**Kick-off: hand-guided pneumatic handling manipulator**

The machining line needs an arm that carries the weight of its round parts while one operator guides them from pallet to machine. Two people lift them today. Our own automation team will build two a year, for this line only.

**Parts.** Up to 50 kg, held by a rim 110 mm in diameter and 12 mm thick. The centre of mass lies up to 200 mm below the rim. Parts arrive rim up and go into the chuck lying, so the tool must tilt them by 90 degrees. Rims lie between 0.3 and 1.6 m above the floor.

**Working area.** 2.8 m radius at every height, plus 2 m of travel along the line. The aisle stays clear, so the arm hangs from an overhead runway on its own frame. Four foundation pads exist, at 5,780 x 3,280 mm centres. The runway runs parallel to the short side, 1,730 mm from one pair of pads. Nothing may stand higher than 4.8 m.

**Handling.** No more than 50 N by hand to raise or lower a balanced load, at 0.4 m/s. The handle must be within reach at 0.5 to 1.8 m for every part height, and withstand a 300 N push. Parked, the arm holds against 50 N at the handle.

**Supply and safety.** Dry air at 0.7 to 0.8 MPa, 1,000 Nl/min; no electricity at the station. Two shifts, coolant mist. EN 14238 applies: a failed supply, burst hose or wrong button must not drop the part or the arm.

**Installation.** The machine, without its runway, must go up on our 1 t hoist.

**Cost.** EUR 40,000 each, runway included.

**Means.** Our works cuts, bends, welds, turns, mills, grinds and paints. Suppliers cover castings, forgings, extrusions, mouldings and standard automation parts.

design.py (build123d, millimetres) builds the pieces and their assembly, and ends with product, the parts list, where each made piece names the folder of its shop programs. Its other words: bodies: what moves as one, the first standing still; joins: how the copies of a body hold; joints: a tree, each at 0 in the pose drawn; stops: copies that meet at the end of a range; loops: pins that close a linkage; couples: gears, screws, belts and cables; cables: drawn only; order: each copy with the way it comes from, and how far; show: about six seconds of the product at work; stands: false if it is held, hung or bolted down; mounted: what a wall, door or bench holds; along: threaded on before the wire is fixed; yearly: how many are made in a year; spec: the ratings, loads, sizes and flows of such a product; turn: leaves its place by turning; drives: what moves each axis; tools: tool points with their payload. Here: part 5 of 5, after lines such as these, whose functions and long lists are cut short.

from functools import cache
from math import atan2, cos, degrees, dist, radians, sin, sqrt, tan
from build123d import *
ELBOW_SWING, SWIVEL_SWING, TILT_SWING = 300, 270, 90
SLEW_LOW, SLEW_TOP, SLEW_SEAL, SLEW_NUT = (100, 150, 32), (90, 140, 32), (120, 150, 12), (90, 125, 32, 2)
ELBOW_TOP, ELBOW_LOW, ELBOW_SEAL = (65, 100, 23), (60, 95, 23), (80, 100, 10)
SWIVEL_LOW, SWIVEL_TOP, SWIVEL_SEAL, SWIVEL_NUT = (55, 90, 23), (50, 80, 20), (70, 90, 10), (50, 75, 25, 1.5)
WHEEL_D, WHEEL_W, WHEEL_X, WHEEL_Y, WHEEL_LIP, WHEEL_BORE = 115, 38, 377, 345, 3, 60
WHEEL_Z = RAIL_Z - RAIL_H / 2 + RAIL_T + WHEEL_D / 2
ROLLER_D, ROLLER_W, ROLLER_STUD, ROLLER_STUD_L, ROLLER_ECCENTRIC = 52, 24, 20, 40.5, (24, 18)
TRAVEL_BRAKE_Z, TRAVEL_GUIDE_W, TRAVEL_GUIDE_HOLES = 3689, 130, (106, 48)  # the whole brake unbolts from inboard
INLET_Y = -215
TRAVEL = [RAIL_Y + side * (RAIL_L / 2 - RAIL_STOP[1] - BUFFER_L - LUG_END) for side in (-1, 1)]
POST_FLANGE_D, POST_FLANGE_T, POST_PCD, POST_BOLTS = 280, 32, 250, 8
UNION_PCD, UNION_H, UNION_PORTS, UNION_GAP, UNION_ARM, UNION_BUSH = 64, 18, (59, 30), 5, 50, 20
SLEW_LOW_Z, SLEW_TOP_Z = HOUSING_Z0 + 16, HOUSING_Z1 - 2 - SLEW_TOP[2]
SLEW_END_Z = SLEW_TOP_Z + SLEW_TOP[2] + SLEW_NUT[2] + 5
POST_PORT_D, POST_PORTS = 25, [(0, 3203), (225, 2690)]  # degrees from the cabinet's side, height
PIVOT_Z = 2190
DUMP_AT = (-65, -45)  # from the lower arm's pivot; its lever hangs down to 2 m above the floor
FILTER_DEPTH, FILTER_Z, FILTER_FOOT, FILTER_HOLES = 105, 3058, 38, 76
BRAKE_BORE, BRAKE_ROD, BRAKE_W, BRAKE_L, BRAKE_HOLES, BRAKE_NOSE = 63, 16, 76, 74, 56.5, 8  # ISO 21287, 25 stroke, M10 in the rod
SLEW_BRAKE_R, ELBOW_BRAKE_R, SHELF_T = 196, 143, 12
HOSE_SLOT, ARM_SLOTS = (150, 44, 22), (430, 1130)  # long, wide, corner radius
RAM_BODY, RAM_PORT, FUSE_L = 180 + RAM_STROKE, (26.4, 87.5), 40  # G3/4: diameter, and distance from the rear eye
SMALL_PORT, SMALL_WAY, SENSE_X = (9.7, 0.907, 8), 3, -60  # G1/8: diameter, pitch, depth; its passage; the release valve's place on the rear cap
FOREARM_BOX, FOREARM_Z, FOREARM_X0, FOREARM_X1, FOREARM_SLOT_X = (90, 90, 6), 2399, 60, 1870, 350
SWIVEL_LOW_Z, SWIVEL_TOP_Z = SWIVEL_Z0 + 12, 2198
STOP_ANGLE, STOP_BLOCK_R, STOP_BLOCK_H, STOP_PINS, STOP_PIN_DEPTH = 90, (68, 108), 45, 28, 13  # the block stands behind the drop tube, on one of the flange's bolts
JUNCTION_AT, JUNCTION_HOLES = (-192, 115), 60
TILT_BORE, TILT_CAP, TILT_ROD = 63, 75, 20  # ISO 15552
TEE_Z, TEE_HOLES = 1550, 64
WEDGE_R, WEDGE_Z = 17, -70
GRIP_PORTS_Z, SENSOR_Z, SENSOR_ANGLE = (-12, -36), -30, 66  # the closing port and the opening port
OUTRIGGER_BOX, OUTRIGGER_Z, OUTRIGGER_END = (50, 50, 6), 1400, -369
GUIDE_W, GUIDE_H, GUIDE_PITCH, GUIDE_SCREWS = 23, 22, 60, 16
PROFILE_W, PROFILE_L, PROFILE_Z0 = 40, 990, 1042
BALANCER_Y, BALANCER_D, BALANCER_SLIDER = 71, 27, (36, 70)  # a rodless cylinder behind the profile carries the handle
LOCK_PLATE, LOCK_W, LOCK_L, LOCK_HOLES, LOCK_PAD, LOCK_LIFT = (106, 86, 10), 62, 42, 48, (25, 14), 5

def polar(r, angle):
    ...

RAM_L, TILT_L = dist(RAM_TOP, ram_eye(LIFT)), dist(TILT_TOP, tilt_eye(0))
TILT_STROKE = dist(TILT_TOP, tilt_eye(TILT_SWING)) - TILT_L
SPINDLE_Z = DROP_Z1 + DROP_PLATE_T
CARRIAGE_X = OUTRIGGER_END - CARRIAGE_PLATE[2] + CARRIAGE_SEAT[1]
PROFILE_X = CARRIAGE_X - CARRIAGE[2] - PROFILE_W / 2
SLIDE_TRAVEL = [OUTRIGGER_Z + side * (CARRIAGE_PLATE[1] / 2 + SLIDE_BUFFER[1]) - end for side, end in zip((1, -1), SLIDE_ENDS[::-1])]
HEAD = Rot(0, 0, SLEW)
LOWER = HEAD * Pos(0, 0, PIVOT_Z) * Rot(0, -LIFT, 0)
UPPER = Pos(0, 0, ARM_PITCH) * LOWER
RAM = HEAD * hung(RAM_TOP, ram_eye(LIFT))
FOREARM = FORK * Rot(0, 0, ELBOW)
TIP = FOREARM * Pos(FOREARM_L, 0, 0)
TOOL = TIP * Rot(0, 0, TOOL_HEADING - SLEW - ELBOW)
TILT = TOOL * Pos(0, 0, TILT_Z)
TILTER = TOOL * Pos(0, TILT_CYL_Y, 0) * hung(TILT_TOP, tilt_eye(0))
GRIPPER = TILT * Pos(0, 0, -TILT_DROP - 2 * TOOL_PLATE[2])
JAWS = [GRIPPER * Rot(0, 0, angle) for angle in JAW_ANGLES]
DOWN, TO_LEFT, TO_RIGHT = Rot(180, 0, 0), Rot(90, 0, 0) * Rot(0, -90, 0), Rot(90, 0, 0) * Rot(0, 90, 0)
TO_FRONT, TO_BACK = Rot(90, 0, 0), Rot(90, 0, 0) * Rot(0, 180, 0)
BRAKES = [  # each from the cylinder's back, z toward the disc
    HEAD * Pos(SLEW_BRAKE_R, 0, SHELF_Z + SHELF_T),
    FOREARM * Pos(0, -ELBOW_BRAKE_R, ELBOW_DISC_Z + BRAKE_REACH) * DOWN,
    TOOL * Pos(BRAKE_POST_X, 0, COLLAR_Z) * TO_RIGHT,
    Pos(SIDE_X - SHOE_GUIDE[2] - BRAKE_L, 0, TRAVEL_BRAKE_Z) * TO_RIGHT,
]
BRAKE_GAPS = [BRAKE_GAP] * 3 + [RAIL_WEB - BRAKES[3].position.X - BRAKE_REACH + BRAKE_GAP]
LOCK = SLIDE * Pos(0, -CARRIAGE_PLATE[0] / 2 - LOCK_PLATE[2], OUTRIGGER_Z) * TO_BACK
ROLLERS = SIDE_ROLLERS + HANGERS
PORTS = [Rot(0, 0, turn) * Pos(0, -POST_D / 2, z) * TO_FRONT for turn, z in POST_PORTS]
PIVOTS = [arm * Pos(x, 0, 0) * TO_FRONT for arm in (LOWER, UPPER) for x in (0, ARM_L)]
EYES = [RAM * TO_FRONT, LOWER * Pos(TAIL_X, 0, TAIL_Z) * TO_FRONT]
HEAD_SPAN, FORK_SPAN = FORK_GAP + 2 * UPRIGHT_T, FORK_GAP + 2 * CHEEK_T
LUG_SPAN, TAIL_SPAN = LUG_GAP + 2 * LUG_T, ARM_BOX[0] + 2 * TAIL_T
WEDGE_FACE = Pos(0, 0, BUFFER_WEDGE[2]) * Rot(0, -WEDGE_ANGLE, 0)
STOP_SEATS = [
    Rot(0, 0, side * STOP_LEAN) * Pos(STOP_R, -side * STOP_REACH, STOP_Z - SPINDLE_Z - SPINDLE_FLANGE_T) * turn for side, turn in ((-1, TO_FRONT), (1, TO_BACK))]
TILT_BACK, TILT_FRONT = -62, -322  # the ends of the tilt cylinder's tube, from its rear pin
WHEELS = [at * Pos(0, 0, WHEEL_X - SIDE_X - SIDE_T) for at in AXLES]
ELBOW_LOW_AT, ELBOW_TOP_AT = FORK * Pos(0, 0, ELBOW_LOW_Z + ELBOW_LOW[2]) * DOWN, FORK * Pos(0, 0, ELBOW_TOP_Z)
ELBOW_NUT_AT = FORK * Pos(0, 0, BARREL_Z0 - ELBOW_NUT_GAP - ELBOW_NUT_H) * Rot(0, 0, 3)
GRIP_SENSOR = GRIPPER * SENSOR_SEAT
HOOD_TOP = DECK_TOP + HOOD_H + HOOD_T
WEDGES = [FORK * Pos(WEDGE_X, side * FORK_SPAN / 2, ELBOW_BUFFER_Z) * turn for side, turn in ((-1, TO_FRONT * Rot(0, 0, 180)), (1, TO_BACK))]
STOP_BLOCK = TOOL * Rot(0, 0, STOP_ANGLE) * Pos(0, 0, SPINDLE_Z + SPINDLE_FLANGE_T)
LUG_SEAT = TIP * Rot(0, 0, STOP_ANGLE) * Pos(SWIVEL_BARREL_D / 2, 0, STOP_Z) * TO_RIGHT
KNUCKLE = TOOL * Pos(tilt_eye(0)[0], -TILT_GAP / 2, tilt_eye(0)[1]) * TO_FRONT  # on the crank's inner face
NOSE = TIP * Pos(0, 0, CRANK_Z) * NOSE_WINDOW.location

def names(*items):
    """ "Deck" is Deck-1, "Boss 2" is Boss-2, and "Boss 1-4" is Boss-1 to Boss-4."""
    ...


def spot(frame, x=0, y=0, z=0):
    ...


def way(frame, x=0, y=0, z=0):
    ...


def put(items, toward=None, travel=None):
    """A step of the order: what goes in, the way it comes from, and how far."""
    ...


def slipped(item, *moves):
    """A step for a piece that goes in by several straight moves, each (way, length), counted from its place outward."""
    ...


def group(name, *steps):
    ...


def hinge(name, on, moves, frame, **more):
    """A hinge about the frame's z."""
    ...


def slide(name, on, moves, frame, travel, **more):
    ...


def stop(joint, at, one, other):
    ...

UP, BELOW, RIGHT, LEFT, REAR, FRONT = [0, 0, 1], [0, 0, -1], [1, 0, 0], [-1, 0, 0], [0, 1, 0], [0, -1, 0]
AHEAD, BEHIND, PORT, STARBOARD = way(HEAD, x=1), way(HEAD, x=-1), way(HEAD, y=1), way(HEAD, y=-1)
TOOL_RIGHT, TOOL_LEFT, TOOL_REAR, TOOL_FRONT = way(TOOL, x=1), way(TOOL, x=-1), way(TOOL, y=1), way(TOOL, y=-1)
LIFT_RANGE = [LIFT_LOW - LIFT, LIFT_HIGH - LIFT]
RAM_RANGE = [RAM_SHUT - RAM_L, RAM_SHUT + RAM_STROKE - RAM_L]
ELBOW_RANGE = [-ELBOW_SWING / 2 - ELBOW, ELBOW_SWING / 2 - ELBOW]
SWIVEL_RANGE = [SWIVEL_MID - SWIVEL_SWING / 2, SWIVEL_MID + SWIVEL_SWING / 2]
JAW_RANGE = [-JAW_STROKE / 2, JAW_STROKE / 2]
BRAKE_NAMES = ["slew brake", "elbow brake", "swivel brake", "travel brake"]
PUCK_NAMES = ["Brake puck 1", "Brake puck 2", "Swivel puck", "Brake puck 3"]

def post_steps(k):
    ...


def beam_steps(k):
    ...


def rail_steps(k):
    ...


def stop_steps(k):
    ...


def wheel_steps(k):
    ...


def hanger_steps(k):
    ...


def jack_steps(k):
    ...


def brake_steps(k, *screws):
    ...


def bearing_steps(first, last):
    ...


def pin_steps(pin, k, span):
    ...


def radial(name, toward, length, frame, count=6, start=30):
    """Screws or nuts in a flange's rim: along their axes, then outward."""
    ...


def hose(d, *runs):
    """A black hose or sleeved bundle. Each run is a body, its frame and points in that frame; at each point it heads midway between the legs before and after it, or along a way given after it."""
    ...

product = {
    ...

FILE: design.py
    "joints": [
        # The operator pushes travel, slew, elbow and swivel; brakes, drawn open, stop and park all four
        slide("travel", "runway", "trolley", Pos(0, 0, WHEEL_Z) * TO_BACK, TRAVEL),
        *[hinge(f"wheel {k}", "trolley", f"wheel {k}", at * Pos(0, 0, WHEEL_W / 2)) for k, at in enumerate(WHEELS, 1)],
        *[hinge(f"roller {k}", "trolley", f"roller {k}", at * Pos(0, 0, ROLLER_W / 2)) for k, at in enumerate(ROLLERS, 1)],
        hinge("slew", "trolley", "head", Pos(0, 0, SLEW_LOW_Z + SLEW_LOW[2] / 2), after={"travel": 900, "elbow": ELBOW_RANGE[0]}),  # folded, it clears the posts
        hinge("lift", "head", "lower arm", PIVOTS[0], range=LIFT_RANGE),
        hinge("upper pivot", "head", "upper arm", PIVOTS[2]),
        hinge("fork pivot", "lower arm", "fork", PIVOTS[1]),
        hinge("lift swing", "head", "lift cylinder", EYES[0]),
        slide("lift stroke", "lift cylinder", "lift rod", RAM * Pos(0, 0, -RAM_BODY - 70) * DOWN, RAM_RANGE),
        hinge("elbow", "fork", "forearm", ELBOW_TOP_AT * Pos(0, 0, ELBOW_TOP[2] / 2), range=ELBOW_RANGE, after={"slew": -45}),
        hinge("swivel", "forearm", "drop tube", TIP * Pos(0, 0, SWIVEL_LOW_Z + SWIVEL_LOW[2] / 2), range=SWIVEL_RANGE),
        *[slide(name, on, name, at * Pos(0, 0, BRAKE_L / 2), (0, gap)) for name, on, at, gap in zip(BRAKE_NAMES, ("head", "forearm", "drop tube", "trolley"), BRAKES, BRAKE_GAPS)],
        hinge("tilt", "drop tube", "gripper", TILT * TO_FRONT, range=[0, TILT_SWING]),
        hinge("tilt swing", "drop tube", "tilt cylinder", TILTER * TO_FRONT),
        slide("tilt stroke", "tilt cylinder", "tilt rod", TILTER * Pos(0, 0, TILT_FRONT) * DOWN, (0, TILT_STROKE)),
        slide("grip", "gripper", "gripper piston", GRIPPER * Pos(0, 0, -22) * DOWN, JAW_RANGE),
        *[slide(f"jaw {k}", "gripper", f"jaw {k}", at * Pos(53, 0, -73) * TO_RIGHT, JAW_RANGE) for k, at in enumerate(JAWS, 1)],
        slide("lock", "drop tube", "lock", LOCK * Pos(0, 0, -LOCK_L / 2) * DOWN, (0, LOCK_LIFT)),
        slide("handle", "drop tube", "handle", TOOL * Pos(CARRIAGE_X - 29, 0, OUTRIGGER_Z), SLIDE_TRAVEL, after={"lock": LOCK_LIFT}),
    ],
    "loops": [
        {"between": ["upper arm", "fork"], "at": spot(PIVOTS[3]), "axis": STARBOARD},
        {"between": ["lift rod", "lower arm"], "at": spot(EYES[1]), "axis": STARBOARD},
        {"between": ["tilt rod", "gripper"], "at": spot(TILTER, z=-TILT_L), "axis": TOOL_FRONT},
        *[{"between": ["gripper piston", f"jaw {k}"], "type": "slot", "at": spot(at, WEDGE_R, 0, WEDGE_Z), "axis": way(at, y=1), "along": way(at, 1, 0, -1)} for k, at in enumerate(JAWS, 1)],
    ],
    "couples": [{"follows": f"wheel {k}", "drive": "travel", "between": names(f"Wheel {k}", f"Rail {4 if k < 3 else 1}"), "friction": True} for k in range(1, 5)],
    "stops": [
        stop("travel", TRAVEL[0], "Roller lug 1", "Buffer 1"), stop("travel", TRAVEL[1], "Roller lug 2", "Buffer 2"),
        *[stop("elbow", at, "Forearm", f"Elbow buffer {k}") for k, at in enumerate(ELBOW_RANGE, 1)],
        *[stop("swivel", at, f"Swivel buffer {k}", "Stop lug") for k, at in enumerate(SWIVEL_RANGE, 1)],
        *[stop(name, 0, f"Brake rod {k}", f"Brake cylinder {k}") for k, name in enumerate(BRAKE_NAMES, 1)],
        *[stop(*parts) for parts in zip(BRAKE_NAMES, BRAKE_GAPS, PUCK_NAMES, ("Slew disc", "Elbow disc", "Swivel housing", "Rail 4"))],
        *[stop("grip", at, "Gripper piston", "Gripper body") for at in JAW_RANGE],
        stop("lock", 0, "Lock pad", "Scale strip"), stop("lock", LOCK_LIFT, "Lock rod", "Lock cylinder"),
        stop("handle", SLIDE_TRAVEL[0], "Slide buffer 2", "Carriage plate"), stop("handle", SLIDE_TRAVEL[1], "Slide buffer 1", "Carriage plate"),
    ],
    "drives": [  # rated at 0.7 MPa, peak at 0.8 MPa
        # With the arm level: lever and load both fall with the cosine. The brake is the lock valve, which shuts the air in
        {"joint": "lift", "by": names("Lift cylinder", "Lift rod"), "rated": 4900, "peak": 5600, "speed": 20, "brake": True},
        # On its shortest lever, 94 mm, at the intensifier's limit of 1 MPa. 50 kg whose centre lies 150 beyond the fingertips ask 263 N m with the gripper
        {"joint": "tilt", "by": names("Tilt cylinder", "Tilt rod"), "rated": 293, "peak": 293, "speed": 30},
        {"joint": "grip", "by": names("Gripper body", "Gripper piston"), "rated": 5150, "peak": 5900, "speed": 40},
        # At the intensifier's 1 MPa, less the return spring, they hold 235 N m on the slew, 170 on the elbow and 100 on the swivel; the fourth holds the trolley with 840 N
        *[{"joint": name, "by": names(f"Brake cylinder {k}", f"Brake rod {k}"), "rated": 3000, "peak": 3000, "speed": 50} for k, name in enumerate(BRAKE_NAMES[:3], 1)],
        {"joint": "travel brake", "by": names("Brake cylinder 4", "Brake rod 4"), "rated": 2100, "peak": 2400, "speed": 50},
        {"joint": "lock", "by": names("Lock cylinder", "Lock rod"), "rated": 1300, "peak": 1500, "speed": 50},  # the pad holds 780 N, and the handle weighs 200
        # This cylinder only carries the handle's weight while the hand sets it, and its brake is the slide lock
        {"joint": "handle", "by": names("Balancer slider", "Balancer tube"), "rated": 340, "peak": 340, "speed": 300, "brake": True},
    ],
    "tools": [{"on": "Gripper body-1", "at": spot(GRIPPER, z=-180), "payload_kg": 50}],

    # There is no electric circuit. One supply: dry air, 0.7 to 0.8 MPa, 200 Nl a cycle and 1000 Nl/min at most, from the works' hose reel to the coupling on the hood.
    # It runs in 16 mm hose (12 bore) through the rotary union, the post and the dump valve to the filter regulator (0.7 MPa), the valve block, the receiver and the booster.
    # The coupling's non-return valve keeps the receiver's air in if the supply fails; none lies behind the dump valve, so that valve also empties the receiver.
    # Lift: both balance regulators are fed by the valve block, whose load valve passes the empty (0.50 MPa) or the loaded (0.60 MPa) one to the booster's pilot.
    #   The booster feeds the lock valve on the rear cap through a 22 mm hose (16 bore). An air fuse in each port shuts if a hose bursts or the arm runs away.
    # Load: the loaded pressure comes on only by the load button, and only while the grip sensor finds the jaws stopped on a rim. It drops at once if the part is lost.
    # Unload: while that button is held the lock valve shuts and its bleed opens. A hanging part sinks at 50 mm/s and keeps the cylinder's pressure up.
    #   The release valve is screwed into the rear cap, inboard of the air fuse, and passes air only once the pressure there has fallen to the empty balance.
    #   In series with it, the stroke valve shuts over the last 10 mm of the piston's stroke, where the cap could carry the load; it also ends the bleed.
    #   Only air that has passed both picks the empty balance and lets the two grip buttons open the jaws, so a failed tube keeps the grip.
    # Grip: a 5/2 valve in the block feeds two tubes. One shuts the jaws through the grip valve, a check valve that with the spring keeps them shut if a tube fails.
    #   The other opens them through the tee, whose branch pilots the grip valve open: 4,800 N against the 1,500 N spring.
    # Tilt: through the intensifier (1 MPa at most), with check valves at the cylinder.
    # Brakes and slide lock go on by air, on slew, elbow and swivel the intensifier's, and a piloted check valve shuts it into each. Their tracks are left unpainted.
    # The slew brake's tube, and the pilot and signal tubes of the lift cylinder's valves, each run in a 10 mm sleeve. The travel brake's tube goes up through the union's second passage.
    # Elbow brake, swivel brake, tilt, gripper and slide: 6 mm tubes in the sleeved bundle, which slides in its trims.
    # Through 4 mm tubes in the bundle, the grip sensor and eight controls pilot the valve block: brakes, stop, tilt, two for grip and release, load, unload and slide lock.
    # Stop, or the pressure monitor at 0.65 MPa, vents the pilots: the lock valve shuts, the receiver's air sets all four brakes and the slide lock (2 of its 45 Nl),
    #   and the grip and the tilt are kept. The check valves keep the brakes on after the dump valve is opened; each has a bleed button for service.
    # A bundle is drawn as one hose, and the hoses' push-in fittings aren't drawn
    "cables": [
        hose(16, ("trolley", Pos(), (0, INLET_Y, HOOD_TOP - 24, BELOW), (0, -161, 3724), (0, -25, SLEW_END_Z + UNION_PORTS[0], (0, 1, 0.15)))),
        hose(10, ("trolley", Pos(), (25, 0, SLEW_END_Z + UNION_PORTS[1], RIGHT), (220, 0, 3785, RIGHT), (285, 0, TRAVEL_BRAKE_Z + BRAKE_W / 2, BELOW))),
        hose(16, ("head", HEAD, (0, 0, SLEW_END_Z - 8, BELOW), (0, 0, 2780, BELOW), (-60, 60, POST_PORTS[1][1], (-1, 1, 0)), (-85, 85, POST_PORTS[1][1], (-1, 1, 0)), (-143, 143, 2608, BELOW),
                  (-81, 122, 2330, BELOW), (-81, 122, PIVOT_Z + DUMP_AT[1] + 24, BELOW))),
        hose(16, ("head", HEAD, (-49, 122, PIVOT_Z + DUMP_AT[1] + 24, UP), (-49, 125, 2400, UP), (60, 160, 2580), (190, 110, 2690), (255, -60, 2715), (200, -250, 2750), (165, -285, 2860, UP),
                  (165, -285, FILTER_Z - 13, UP))),
        hose(16, ("head", HEAD, (165, -155, FILTER_Z - 13, BELOW), (207, -170, 2761, BELOW), (124, -174, 2678), (42, -165, 2760, UP), (42, -165, 2896, UP))),
        hose(16, ("head", HEAD, (80, -165, 2896, BELOW), (80, -165, 2770, BELOW), (122, -109, 2692), (200, -10, 2760), (190, 110, 2850), (110, 215, 3000), (88, 228, 3053))),
        hose(16, ("head", HEAD, (16, -135, 2920), (-23, -135, 2920))),
        hose(22, ("head", HEAD, (-58, -175, 2896, BELOW), (-58, -175, 2750, BELOW), (-90, -250, 2590), (-165, -205, 2492), (-260, -130, 2520)),
             ("lift cylinder", RAM, (-100, -200, -520), (-30, -185, -300), (0, -178, -120, UP))),
        hose(10, ("head", HEAD, (24, -186, 2896, BELOW), (-12, -225, 2805, BELOW), (-12, -225, 2750, BELOW), (-30, -222, 2660), (-115, -170, 2580), (-200, -125, 2610)),
             ("lift cylinder", RAM, (-152, -165, -500), (-130, -190, -200), (-19, -190, -RAM_PORT[1], RIGHT))),
        hose(4, ("lift cylinder", RAM, (-130, -185, -200, (0.3, 1, 1)), (-75, -150, -150), (SENSE_X, -140, -RAM_PORT[1] - 16, UP))),
        hose(4, ("lift cylinder", RAM, (SENSE_X - 16, -140, -RAM_PORT[1], LEFT), (-128, -100, -RAM_PORT[1]), (-124, -10, -RAM_PORT[1], REAR))),
        hose(4, ("lift cylinder", RAM, (-124, -10, -115, FRONT), (-135, -110, -160), (-139, -182, -250, (0, -1, -1.5)))),
        hose(10, ("head", HEAD, (68, -193, 2920, FRONT), (70, -265, 2995, UP), (70, -265, 3195, UP), (100, -215, 3245), (155, -115, 3200), (193, -38, 3235))),
        hose(10, ("head", HEAD, (26, -193, 2920, FRONT), (0, -280, 3010, UP), (0, -280, 3205, UP), (0, -220, 3260, REAR), (0, -125, POST_PORTS[0][1], REAR), (0, -60, POST_PORTS[0][1], REAR),
                  (0, -14, 3249, UP), (0, -14, SLEW_END_Z - 8, UP))),
        *[hose(6, ("head", HEAD, (x, -165, 3011), (x, -165, 2944))) for x in (47, 89)],
        *[hose(6, ("head", HEAD, (-66, y, 3011, BELOW), (-33, y, 2978, RIGHT), (-7, y, 2978, RIGHT), (26, y, 2944, BELOW))) for y in (-158, -172)],
        hose(6, ("head", HEAD, (17, -180, 2920), (-23, -180, 2920))),
        *[hose(6, ("head", HEAD, (22, y, 3011), (22, y, 2944))) for y in (-126, -140)],
        hose(32, ("head", HEAD, (40, -283, 2870, BELOW), (40, -283, 2740, BELOW), (90, -275, 2440), (160, -262, 2100), (215, -215, 1925), (275, -120, 1880)),
             ("lower arm", LOWER, (335, -25, -185), (ARM_SLOTS[0], 0, -36, (1, 0, 0.9)), (530, 0, 2, RIGHT), (1030, 0, 2, RIGHT), (ARM_SLOTS[1], 0, -36, (1, 0, -0.9)), (1225, -22, -185),
              (1325, -105, -275), (1440, -185, -180)),
             ("forearm", FOREARM, (165, -125, 2035), (262, -25, 2235), (FOREARM_SLOT_X, 0, 2358, (0.8, 0, 0.7)), (455, 0, 2398, RIGHT), (1790, 0, 2402, RIGHT), (1935, 0, 2412, RIGHT),
              (2070, -85, 2418)),
             ("drop tube", TOOL, (-248, 112, 2275), (*JUNCTION_AT, SPINDLE_Z + 36, BELOW))),
        hose(10, ("forearm", FOREARM, (262, -41, 2235, (-0.3, -1, -0.4)), (200, -190, 2240), (130, -200, 2370), (38, -ELBOW_BRAKE_R, 2440, LEFT))),
        hose(8, ("drop tube", TOOL, (-192, 93, 2116), (-192, 38, 2142))),
        hose(22, ("drop tube", TOOL, (*JUNCTION_AT, SPINDLE_Z, BELOW), (-197, 112, 1994), (-163, 89, 1867), (-68, 37, 1790), (-55, 31, 1745, BELOW), (-55, 31, 1700, BELOW), (-51, 20, TEE_Z + 22, BELOW))),
        hose(20, ("drop tube", TOOL, (-52, 22, TEE_Z - 22, (-0.2, 0.4, -1)), (-110, 58, 1435), (-190, 56, 1390), (-262, 52, 1378, LEFT))),
        hose(12, ("drop tube", TOOL, (-65, 2, TEE_Z + 10, (-1, 0, 0.6))), ("tilt cylinder", TILTER, (0, 38, -43, (0, -1, 0.8)))),
        # The front cap swings 17 to each side; its hose takes that in a free loop behind the cylinder
        hose(12, ("drop tube", TOOL, (-55, 32, TEE_Z + 5, REAR), (-91, 100, 1525, (-0.7, 0.15, -0.7))),
             ("tilt cylinder", TILTER, (-7, 118, -290, (0, -1, -0.4)), (0, TILT_CAP / 2, TILT_FRONT - 6, (0, -1, -0.8)))),
        hose(16, ("drop tube", TOOL, (-262, 52, 1348, RIGHT), (-170, 48, 1352), (-90, 55, 1312), (5, 75, 1297), (56, 85, 1242), (14, 98, 1183)),
             ("gripper", GRIPPER, (-65, 97, 71), (-104, 100, 23), (-114, 105, -45), (-72, 102, -70), (-11, 96, GRIP_PORTS_Z[0], (1, 0, 0.3)))),
        hose(6, ("gripper", GRIPPER, (-72, 96, -70, (1, -0.3, 0.3)), (-12, 86, GRIP_PORTS_Z[1], RIGHT))),
        hose(4, ("gripper", GRIPPER, (12, 86, GRIP_PORTS_Z[1], RIGHT), (24, 100, -26, UP), (11, 99, GRIP_PORTS_Z[0], LEFT))),
        hose(4, ("gripper", GRIPPER, (11, 84, GRIP_PORTS_Z[0], RIGHT), (*polar(85, SENSOR_ANGLE), SENSOR_Z + 13, (0.6, -0.3, -1)))),
        hose(4, ("gripper", GRIPPER, (*polar(83, SENSOR_ANGLE), SENSOR_Z - 13, BELOW), (20, 86, -80), (-25, 96, -90), (-76, 102, -76))),
        hose(18, ("drop tube", TOOL, (-408, -68, 1422, (1, -0.2, -0.5)), (-368, -84, 1380), (-324, -88, 1302), (-280, -45, 1263), (-260, 12, 1269), (-278, 55, 1324))),
        # The handle's two hoses hang in loops that are long enough for the whole of the slide's travel
        hose(20, ("drop tube", TOOL, (-315, 50, 1324, BELOW), (-336, 119, 1156), (-344, 288, 988), (-388, 317, 884)),
             ("handle", TOOL, (-447, 277, 814), (-509, 183, 795), (-587, -14, 875), (-624, -70, 985, UP), (-624, -70, 1007, UP))),
        hose(16, ("drop tube", TOOL, (-330, 60, 1340, (-1, 0.3, -1)), (-403, 253, 1232), (-487, 289, 1196), (-586, 303, 1274)),
             ("handle", TOOL, (-605, 278, 1388), (-541, 216, 1722), (-488, 151, 1941), (PROFILE_X, BALANCER_Y + 17, 2018, (0, -1, 0.6)))),
        hose(22, ("handle", TOOL, (-624, -70, 1249, UP), (-624, -70, 1295, UP), (-606, 0, 1366, REAR), (-624, 70, 1295, BELOW), (-624, 70, 1249, BELOW))),
    ],
    # Each weldment is welded, machined and painted before its bought parts go in; here both stand in one group
    # Seals and cones are first put on their spindles; here the cones go in with their cups
    "order": [
        post_steps(1), put("@post 1"), *[step for k in (2, 3, 4) for step in (post_steps(k), put(f"@post {k}", UP, 100))], *[step for k in range(4) for step in beam_steps(k)],
        *rail_steps(1), *rail_steps(2),
        *[slipped(f"Rail bolt {k + 1}", (UP, 55), (FRONT if k % 4 < 2 else REAR, 220)) for k in range(8)],
        *[slipped(f"Rail nut {k}", (BELOW, 30), (REAR, 120)) for k in range(1, 9)],
        group(
            "trolley", put("Deck"), put("Trolley side 1", RIGHT, 40), put("Trolley side 2", LEFT, 40), put("Tie rod 1-2", BELOW, 60), put("Roller lug 1, Roller lug 4", FRONT, 50),
            put("Roller lug 2-3", REAR, 50), *[step for k in range(1, 5) for step in wheel_steps(k)]),
        put("@trolley", REAR, 3200), *[step for k in range(1, 5) for step in stop_steps(k) + hanger_steps(k)],
        brake_steps(4, "Brake guide screw 9-12"), put("@brake 4", LEFT, 80), put("Travel brake screw 1-4", LEFT, 90),
        group(
            "slew unit", put("Slew housing"), put("Slew flange", BELOW, 270), put("Slew lower cup, Slew lower cone", BELOW, 60), put("Slew upper cup, Slew upper cone", UP, 50),
            put("Slew seal", BELOW, 25), put("Slew disc", BELOW, 20), put("Slew disc screw 1-6", BELOW, 35),
            group("slew spindle", put("Slew spindle"), put("Spindle flange", BELOW, 75)), put("@slew spindle", BELOW, 410), put("Slew grease ring", UP, 50),
            put("Slew lock nut", UP, 50), put("Grease nipple", REAR, 20), put("Union rotor, Union housing", UP, 20), put("Union screw 1-3", UP, 110),
            put("Slew shim 1-4", UP, 10), *[step for k in range(1, 5) for step in jack_steps(k)]),
        put("@slew unit", BELOW, 250), put("Slew washer 1-4", UP, 20), put("Slew bolt 1-4", UP, 110),
        *[slipped(item, (BELOW, 90), (REAR if k % 2 else FRONT, 450)) for k in range(4) for item in (f"Slew washer {k + 5}", f"Slew nut {k + 1}")],
        group("hood", put("Hood"), put("Air inlet", UP, 40), put("Hood nut", BELOW, 30), put("Hose grommet 4", UP, 15)),
        put("@hood", UP, 220), put("Hood screw 1-4", UP, 25),
        group(
            "head", put("Post"), put("Post flange", UP, 45), put("Cylinder lug 1-2", BEHIND, 40), put("Mount bar 1-2", STARBOARD, 60), put("Mount bar 3-4", PORT, 60),
            put("Brake shelf", AHEAD, 60), put("Brake gusset", AHEAD, 140), put("Brake apron", AHEAD, 20),
            group("yoke", put("Post foot"), put("Upright 1-2", BELOW, 30), put("Cross plate", BELOW, 30)), put("@yoke", BELOW, 30),
            brake_steps(1, "Brake guide screw 1-4"), put("@brake 1", UP, 30), put("Brake screw 1-4", BELOW, 35),
            *[put(f"Post grommet {k}", way(HEAD * at, z=1), 30) for k, at in enumerate(PORTS, 1)], put("Dump valve", PORT, 20), put("Valve screw 11-12", PORT, 60)),
        put("@head", BELOW, 120), *radial("Post screw", BELOW, 62, HEAD, POST_BOLTS, 180 / POST_BOLTS),
        group(
            "cabinet", put("Cabinet"), put("Cabinet nut 1-14", PORT, 10), group("filter side", put("Filter side"), put("Cabinet nut 15-16", BEHIND, 10)),
            put("Cabinet side", BEHIND, 20), put("@filter side", AHEAD, 20), put("Balance regulator 1-2, Booster, Valve block, Intensifier", STARBOARD, 240),
            put("Valve screw 1-10", STARBOARD, 240), put("Filter regulator", AHEAD, 20), put("Filter screw 1-2", AHEAD, 90),
            put("Hose grommet 1-2", UP, 20), put("Hose grommet 3, Supply grommet 1-2, Box grommet 5, Bundle grommet", BELOW, 20)),
        put("@cabinet", STARBOARD, 150), put("Cabinet screw 1-4", STARBOARD, 250), put("Cabinet door", STARBOARD, 20), put("Door screw 1-4", STARBOARD, 20),
        put("Receiver", PORT, 150), put("Receiver screw 1-4", PORT, 220),
        group(
            "upper arm", put("Upper arm"), put("Arm ear 3, Arm ear 5", STARBOARD, 20), put("Arm ear 4, Arm ear 6", PORT, 20), put("Boss 3", way(UPPER, x=-1), 40),
            put("Boss 4", way(UPPER, x=1), 40), *bearing_steps(5, 8)),
        put("@upper arm", AHEAD, 200), *pin_steps("Head pin 2", 3, HEAD_SPAN),
        group(
            "lower arm", put("Lower arm"), put("Tail plate 1, Arm ear 1", STARBOARD, 20), put("Tail plate 2, Arm ear 2", PORT, 20), put("Boss 1", PORT, 160),
            put("Boss 2", way(LOWER, x=1), 40), *bearing_steps(1, 4), put("Slot trim 1-2", way(LOWER, z=-1), 20)),
        put("@lower arm", way(LOWER, x=1), 480), *pin_steps("Head pin 1", 1, HEAD_SPAN),
        group(
            "lift cylinder", put("Lift cylinder, Lift rod"), put("Eye inner ring, Eye outer ring", STARBOARD, 45), put("Air fuse 1-2", STARBOARD, 25),
            put("Lock valve, Silencer, Release valve", STARBOARD, 25), put("Stroke valve", way(RAM, x=-1), 20), put("Stroke screw 1-2", way(RAM, x=-1), 35)),
        put("@lift cylinder", BEHIND, 260), *pin_steps("Lug pin", 5, LUG_SPAN),
        put("Tail spacer 1-2", BEHIND, 90), *pin_steps("Tail pin", 6, TAIL_SPAN),
        group(
            "fork", put("Elbow barrel"), put("Fork rib 1-2", AHEAD, 60), put("Rear rib 1-2", BEHIND, 60), put("Cheek 1", STARBOARD, 30), put("Cheek 2", PORT, 30),
            put("Buffer wedge 1", STARBOARD, 20), put("Buffer wedge 2", PORT, 20),
            put("Elbow upper cup, Elbow upper cone", UP, 50), put("Elbow lower cup, Elbow lower cone", BELOW, 220), put("Elbow seal", UP, 25),
            put("Disc dowel 1-2", UP, 20), put("Elbow disc", UP, 20), put("Elbow disc screw 1-6", UP, 30), put("Grease nipple 2", BEHIND, 380),
            *[put(f"Elbow buffer {k}", way(at * WEDGE_FACE, z=1), 20) for k, at in enumerate(WEDGES, 1)]),
        put("@fork", AHEAD, 380), *pin_steps("Fork pin 1", 2, FORK_SPAN), *pin_steps("Fork pin 2", 4, FORK_SPAN),
        group(
            "forearm", put("Forearm"), put("Root plate 1", BELOW, 20), put("Root plate 2", UP, 20), put("Elbow spindle", BELOW, 130),
            put("Root side 1, Crank side 1", way(FOREARM, y=-1), 20), put("Root side 2, Crank side 2", way(FOREARM, y=1), 20), put("Root end", way(FOREARM, x=-1), 30),
            put("Elbow shelf", way(FOREARM, y=-1), 20), put("Crank nose", way(FOREARM, x=1), 130), put("Crank throat", BELOW, 110), put("Crank flange", BELOW, 20),
            put("Slot trim 3", BELOW, 20), put("Nose trim", way(NOSE, z=1), 20),
            brake_steps(2), put("@brake 2", UP, 90), put("Elbow brake screw 1-4", BELOW, 70), *radial("Swivel bolt", UP, 52, TIP)),
        put("@forearm", UP, 260), put("Elbow grease ring", BELOW, 220),
        group("elbow nut", put("Elbow nut"), put("Clamp screw", way(ELBOW_NUT_AT, y=1), 80)), put("@elbow nut", BELOW, 220),
        group(
            "swivel", put("Swivel housing"), put("Stop lug", way(LUG_SEAT, z=1), 40), put("Swivel lower cup, Swivel lower cone", BELOW, 45),
            put("Swivel upper cup, Swivel upper cone", UP, 60), put("Swivel seal", BELOW, 25),
            group("spindle", put("Swivel spindle"), put("Stop dowel 1-2", UP, 30), put("Stop block", UP, 20)), put("@spindle", BELOW, 160), put("Swivel lock nut", UP, 45)),
        put("@swivel", BELOW, 60), *radial("Swivel nut", BELOW, 21, TIP), put("Levelling screw 1-6", UP, 20), put("Levelling nut 1-6", UP, 35),
        group(
            "drop tube", put("Drop tube"), put("Drop plate", UP, 20), put("Brake post", UP, 20), put("Brake rib 1-2", UP, 20), put("Tilt block", BELOW, 20), put("Lug spacer", TOOL_FRONT, 20),
            put("Tilt lug", TOOL_FRONT, 20), put("Lug gusset", BELOW, 20), put("Hose tab, Outrigger pad", TOOL_LEFT, 20), put("Tilt bush 1", TOOL_FRONT, 35), put("Tilt bush 2", TOOL_REAR, 35),
            put("Hose junction", UP, 20), put("Junction screw 1-2", UP, 45), put("Hose clamp", TOOL_REAR, 20), put("Tab screw", TOOL_REAR, 30),
            put("Tee block", TOOL_LEFT, 20), put("Tee screw 1-2", TOOL_LEFT, 45)),
        put("@drop tube", BELOW, 150), *radial("Drop bolt", BELOW, 52, TOOL),
        slipped("Drop nut 1", (UP, 16), (way(TOOL, *polar(1, STOP_ANGLE + 30)), 150)), *radial("Drop nut", UP, 16, TOOL, start=STOP_ANGLE + 60)[1:5],
        *[put(f"Swivel buffer {k}", way(STOP_BLOCK * at, z=1), 20) for k, at in enumerate(STOP_SEATS, 1)],
        brake_steps(3, "Brake guide screw 5-8"), put("@brake 3", TOOL_FRONT, 150), put("Brake screw 5-8", TOOL_LEFT, 35),
        group(
            "outrigger", put("Outrigger"), put("Outrigger flange", TOOL_RIGHT, 20), put("Carriage plate", TOOL_LEFT, 20), put("Outrigger gusset 1", UP, 120),
            put("Outrigger gusset 2", BELOW, 120), put("Lock plate 1", TOOL_FRONT, 20), put("Lock plate 2", TOOL_REAR, 20), put("Carriage 1-2", TOOL_LEFT, 140),
            *[slipped(f"Carriage screw {k + 1}", (TOOL_RIGHT, 22), (TOOL_REAR if k % 4 < 2 else TOOL_FRONT, 80)) for k in range(8)],
            put("Tool manifold", TOOL_REAR, 40), put("Manifold screw 1-2", TOOL_REAR, 60)),
        put("@outrigger", TOOL_LEFT, 40), put("Outrigger screw 1-4", TOOL_LEFT, 30),
        group("tilt frame", put("Tilt plate"), put("Tilt crank, Tilt cheek", UP, 20), put("Tilt shim 1", TOOL_REAR, 10), put("Tilt shim 2", TOOL_FRONT, 10)),
        put("@tilt frame", BELOW, 170), put("Tilt pin", TOOL_FRONT, 120),
        put("Tilt washer 1", TOOL_FRONT, 20), put("Tilt washer 2", TOOL_REAR, 20), put("Tilt screw 1", TOOL_FRONT, 30), put("Tilt screw 2", TOOL_REAR, 30),
        put("Knuckle pin", TOOL_FRONT, 45), put("Pin washer 2", TOOL_REAR, 30), put("Pin nut 2", TOOL_REAR, 30),
        {**put("Tilt cylinder, Tilt rear cap, Tilt front cap, Tilt rod", TOOL_FRONT, 80), "turn": {"at": spot(KNUCKLE), "axis": TOOL_FRONT, "angle": 8}},
        put("Cap bolt", TOOL_FRONT, 80), put("Pin washer 1", TOOL_REAR, 30), put("Pin nut 1", TOOL_REAR, 30), put("Knuckle washer", TOOL_FRONT, 20), put("Knuckle circlip", TOOL_FRONT, 20),
        group(
            "gripper", put("Gripper plate"), put("Gripper dowel 1", UP, 30), put("Gripper body, Gripper piston, Gripper jaw 1-3", BELOW, 25),
            put("Gripper dowel 2", UP, 30), put("Gripper screw 1-3", UP, 40)),
        put("@gripper", BELOW, 30), put("Plate bolt 1-4", BELOW, 110), put("Plate nut 1-4", UP, 30), put("Levelling screw 7-8", UP, 25), put("Levelling nut 7-8", UP, 40),
        put("Grip valve, Grip tee", TOOL_REAR, 20), put("Grip sensor", way(GRIP_SENSOR, z=1), 20), put("Sensor screw", way(GRIP_SENSOR, z=1), 45),
        put("Jaw plate 1-3", BELOW, 20), put("Jaw screw 1-6", BELOW, 40), put("Finger 1-3", BELOW, 20), put("Finger screw 1-12", BELOW, 130),
        group(
            "handle", put("Handle arm"), put("Handle block", TOOL_RIGHT, 20), put("Handle post", TOOL_LEFT, 20), put("Handle loop 1", way(TOOL * TO_LEFT, x=1), 40),
            put("Handle loop 2", way(TOOL * TO_RIGHT, x=1), 40),
            *[step for k in (1, 2) for step in (
                group(f"box {k}", put(f"Control box {k}"), put(f"Lid nut {4 * k - 3}-{4 * k}", TOOL_LEFT, 10), put(f"Box end {2 * k - 1}", UP, 20), put(f"Box end {2 * k}", BELOW, 20)),
                put(f"@box {k}", TOOL_LEFT, 100))],
            put("Box grommet 1, Box grommet 3", UP, 15), put("Box grommet 2, Box grommet 4", BELOW, 15),
            put("Brake lever, Stop button, Tilt selector, Push button 1-5", TOOL_LEFT, 50), put("Button nut 1-8", TOOL_RIGHT, 70),
            *[slipped(f"Box lid {k}", (TOOL_RIGHT, 10), (toward, 260)) for k, toward in ((1, TOOL_FRONT), (2, TOOL_REAR))], put("Lid screw 1-8", TOOL_RIGHT, 20)),
        group(
            "slide", put("Slide profile"), *[put(f"Guide nut {k}", UP, PROFILE_L) for k in range(1, GUIDE_SCREWS + 1)],
            *[put(f"{name} {k}", UP, PROFILE_L) for name in ("Strip nut", "Block nut") for k in (1, 2)], put("Guide rail", TOOL_RIGHT, 20), put("Guide screw 1-16", TOOL_RIGHT, 45),
            put("Scale strip", TOOL_FRONT, 20), put("Strip screw 1-2", TOOL_FRONT, 25), put("Slide end 1", BELOW, 20), put("End screw 1", BELOW, 35),
            put("Slide buffer 1", UP, 20), put("@handle", TOOL_LEFT, 30), put("Block screw 1-2", TOOL_LEFT, 60)),
        put("@slide", BELOW, 790), put("Slide end 2", UP, 20), put("End screw 2", UP, 35), put("Slide buffer 2", BELOW, 20),
        put("Balancer slider, Balancer yoke, Balancer tube", TOOL_REAR, 70), put("Slider screw 1-4", TOOL_REAR, 60), put("End screw 3", BELOW, 35), put("End screw 4", UP, 35),
        group("lock", put("Lock cylinder, Lock rod"), put("Lock pad", TOOL_REAR, 20)), put("@lock", TOOL_FRONT, 40), put("Lock screw 1-4", TOOL_FRONT, 60),
    ],
    "show": [
        {"move": {"lift": -25, "grip": -6}, "seconds": 1},
        {"move": {"grip": 6}, "seconds": 0.4},
        {"move": {"lift": 18}, "seconds": 1.3},
        {"move": {"travel": 500, "slew": -30, "elbow": 95, "swivel": -70, "tilt": 90}, "seconds": 2.2},
        {"move": {"lift": 0}, "seconds": 0.8},
        {"move": {"grip": -6}, "seconds": 0.4},
        {"move": {"travel": 0, "slew": 0, "elbow": 0, "swivel": 0, "tilt": 0, "grip": 0}, "seconds": 1.8},
    ],
    "spec": {
        "grams": (846 + 315 + 1730) * 1000,
        "loads": [{"on": "Gripper body-1", "newtons": 490, "way": BELOW}, {"on": "Handle post-1", "newtons": 300, "way": TOOL_FRONT}],  # the payload, and the operator's push
        "flows": [{"of": "air", "bar": 8, "in": [0, -22, SLEW_END_Z + UNION_PORTS[0]], "out": [0, 0, SLEW_END_Z - 4], "bore": 12}],  # through the rotary union
    },
}
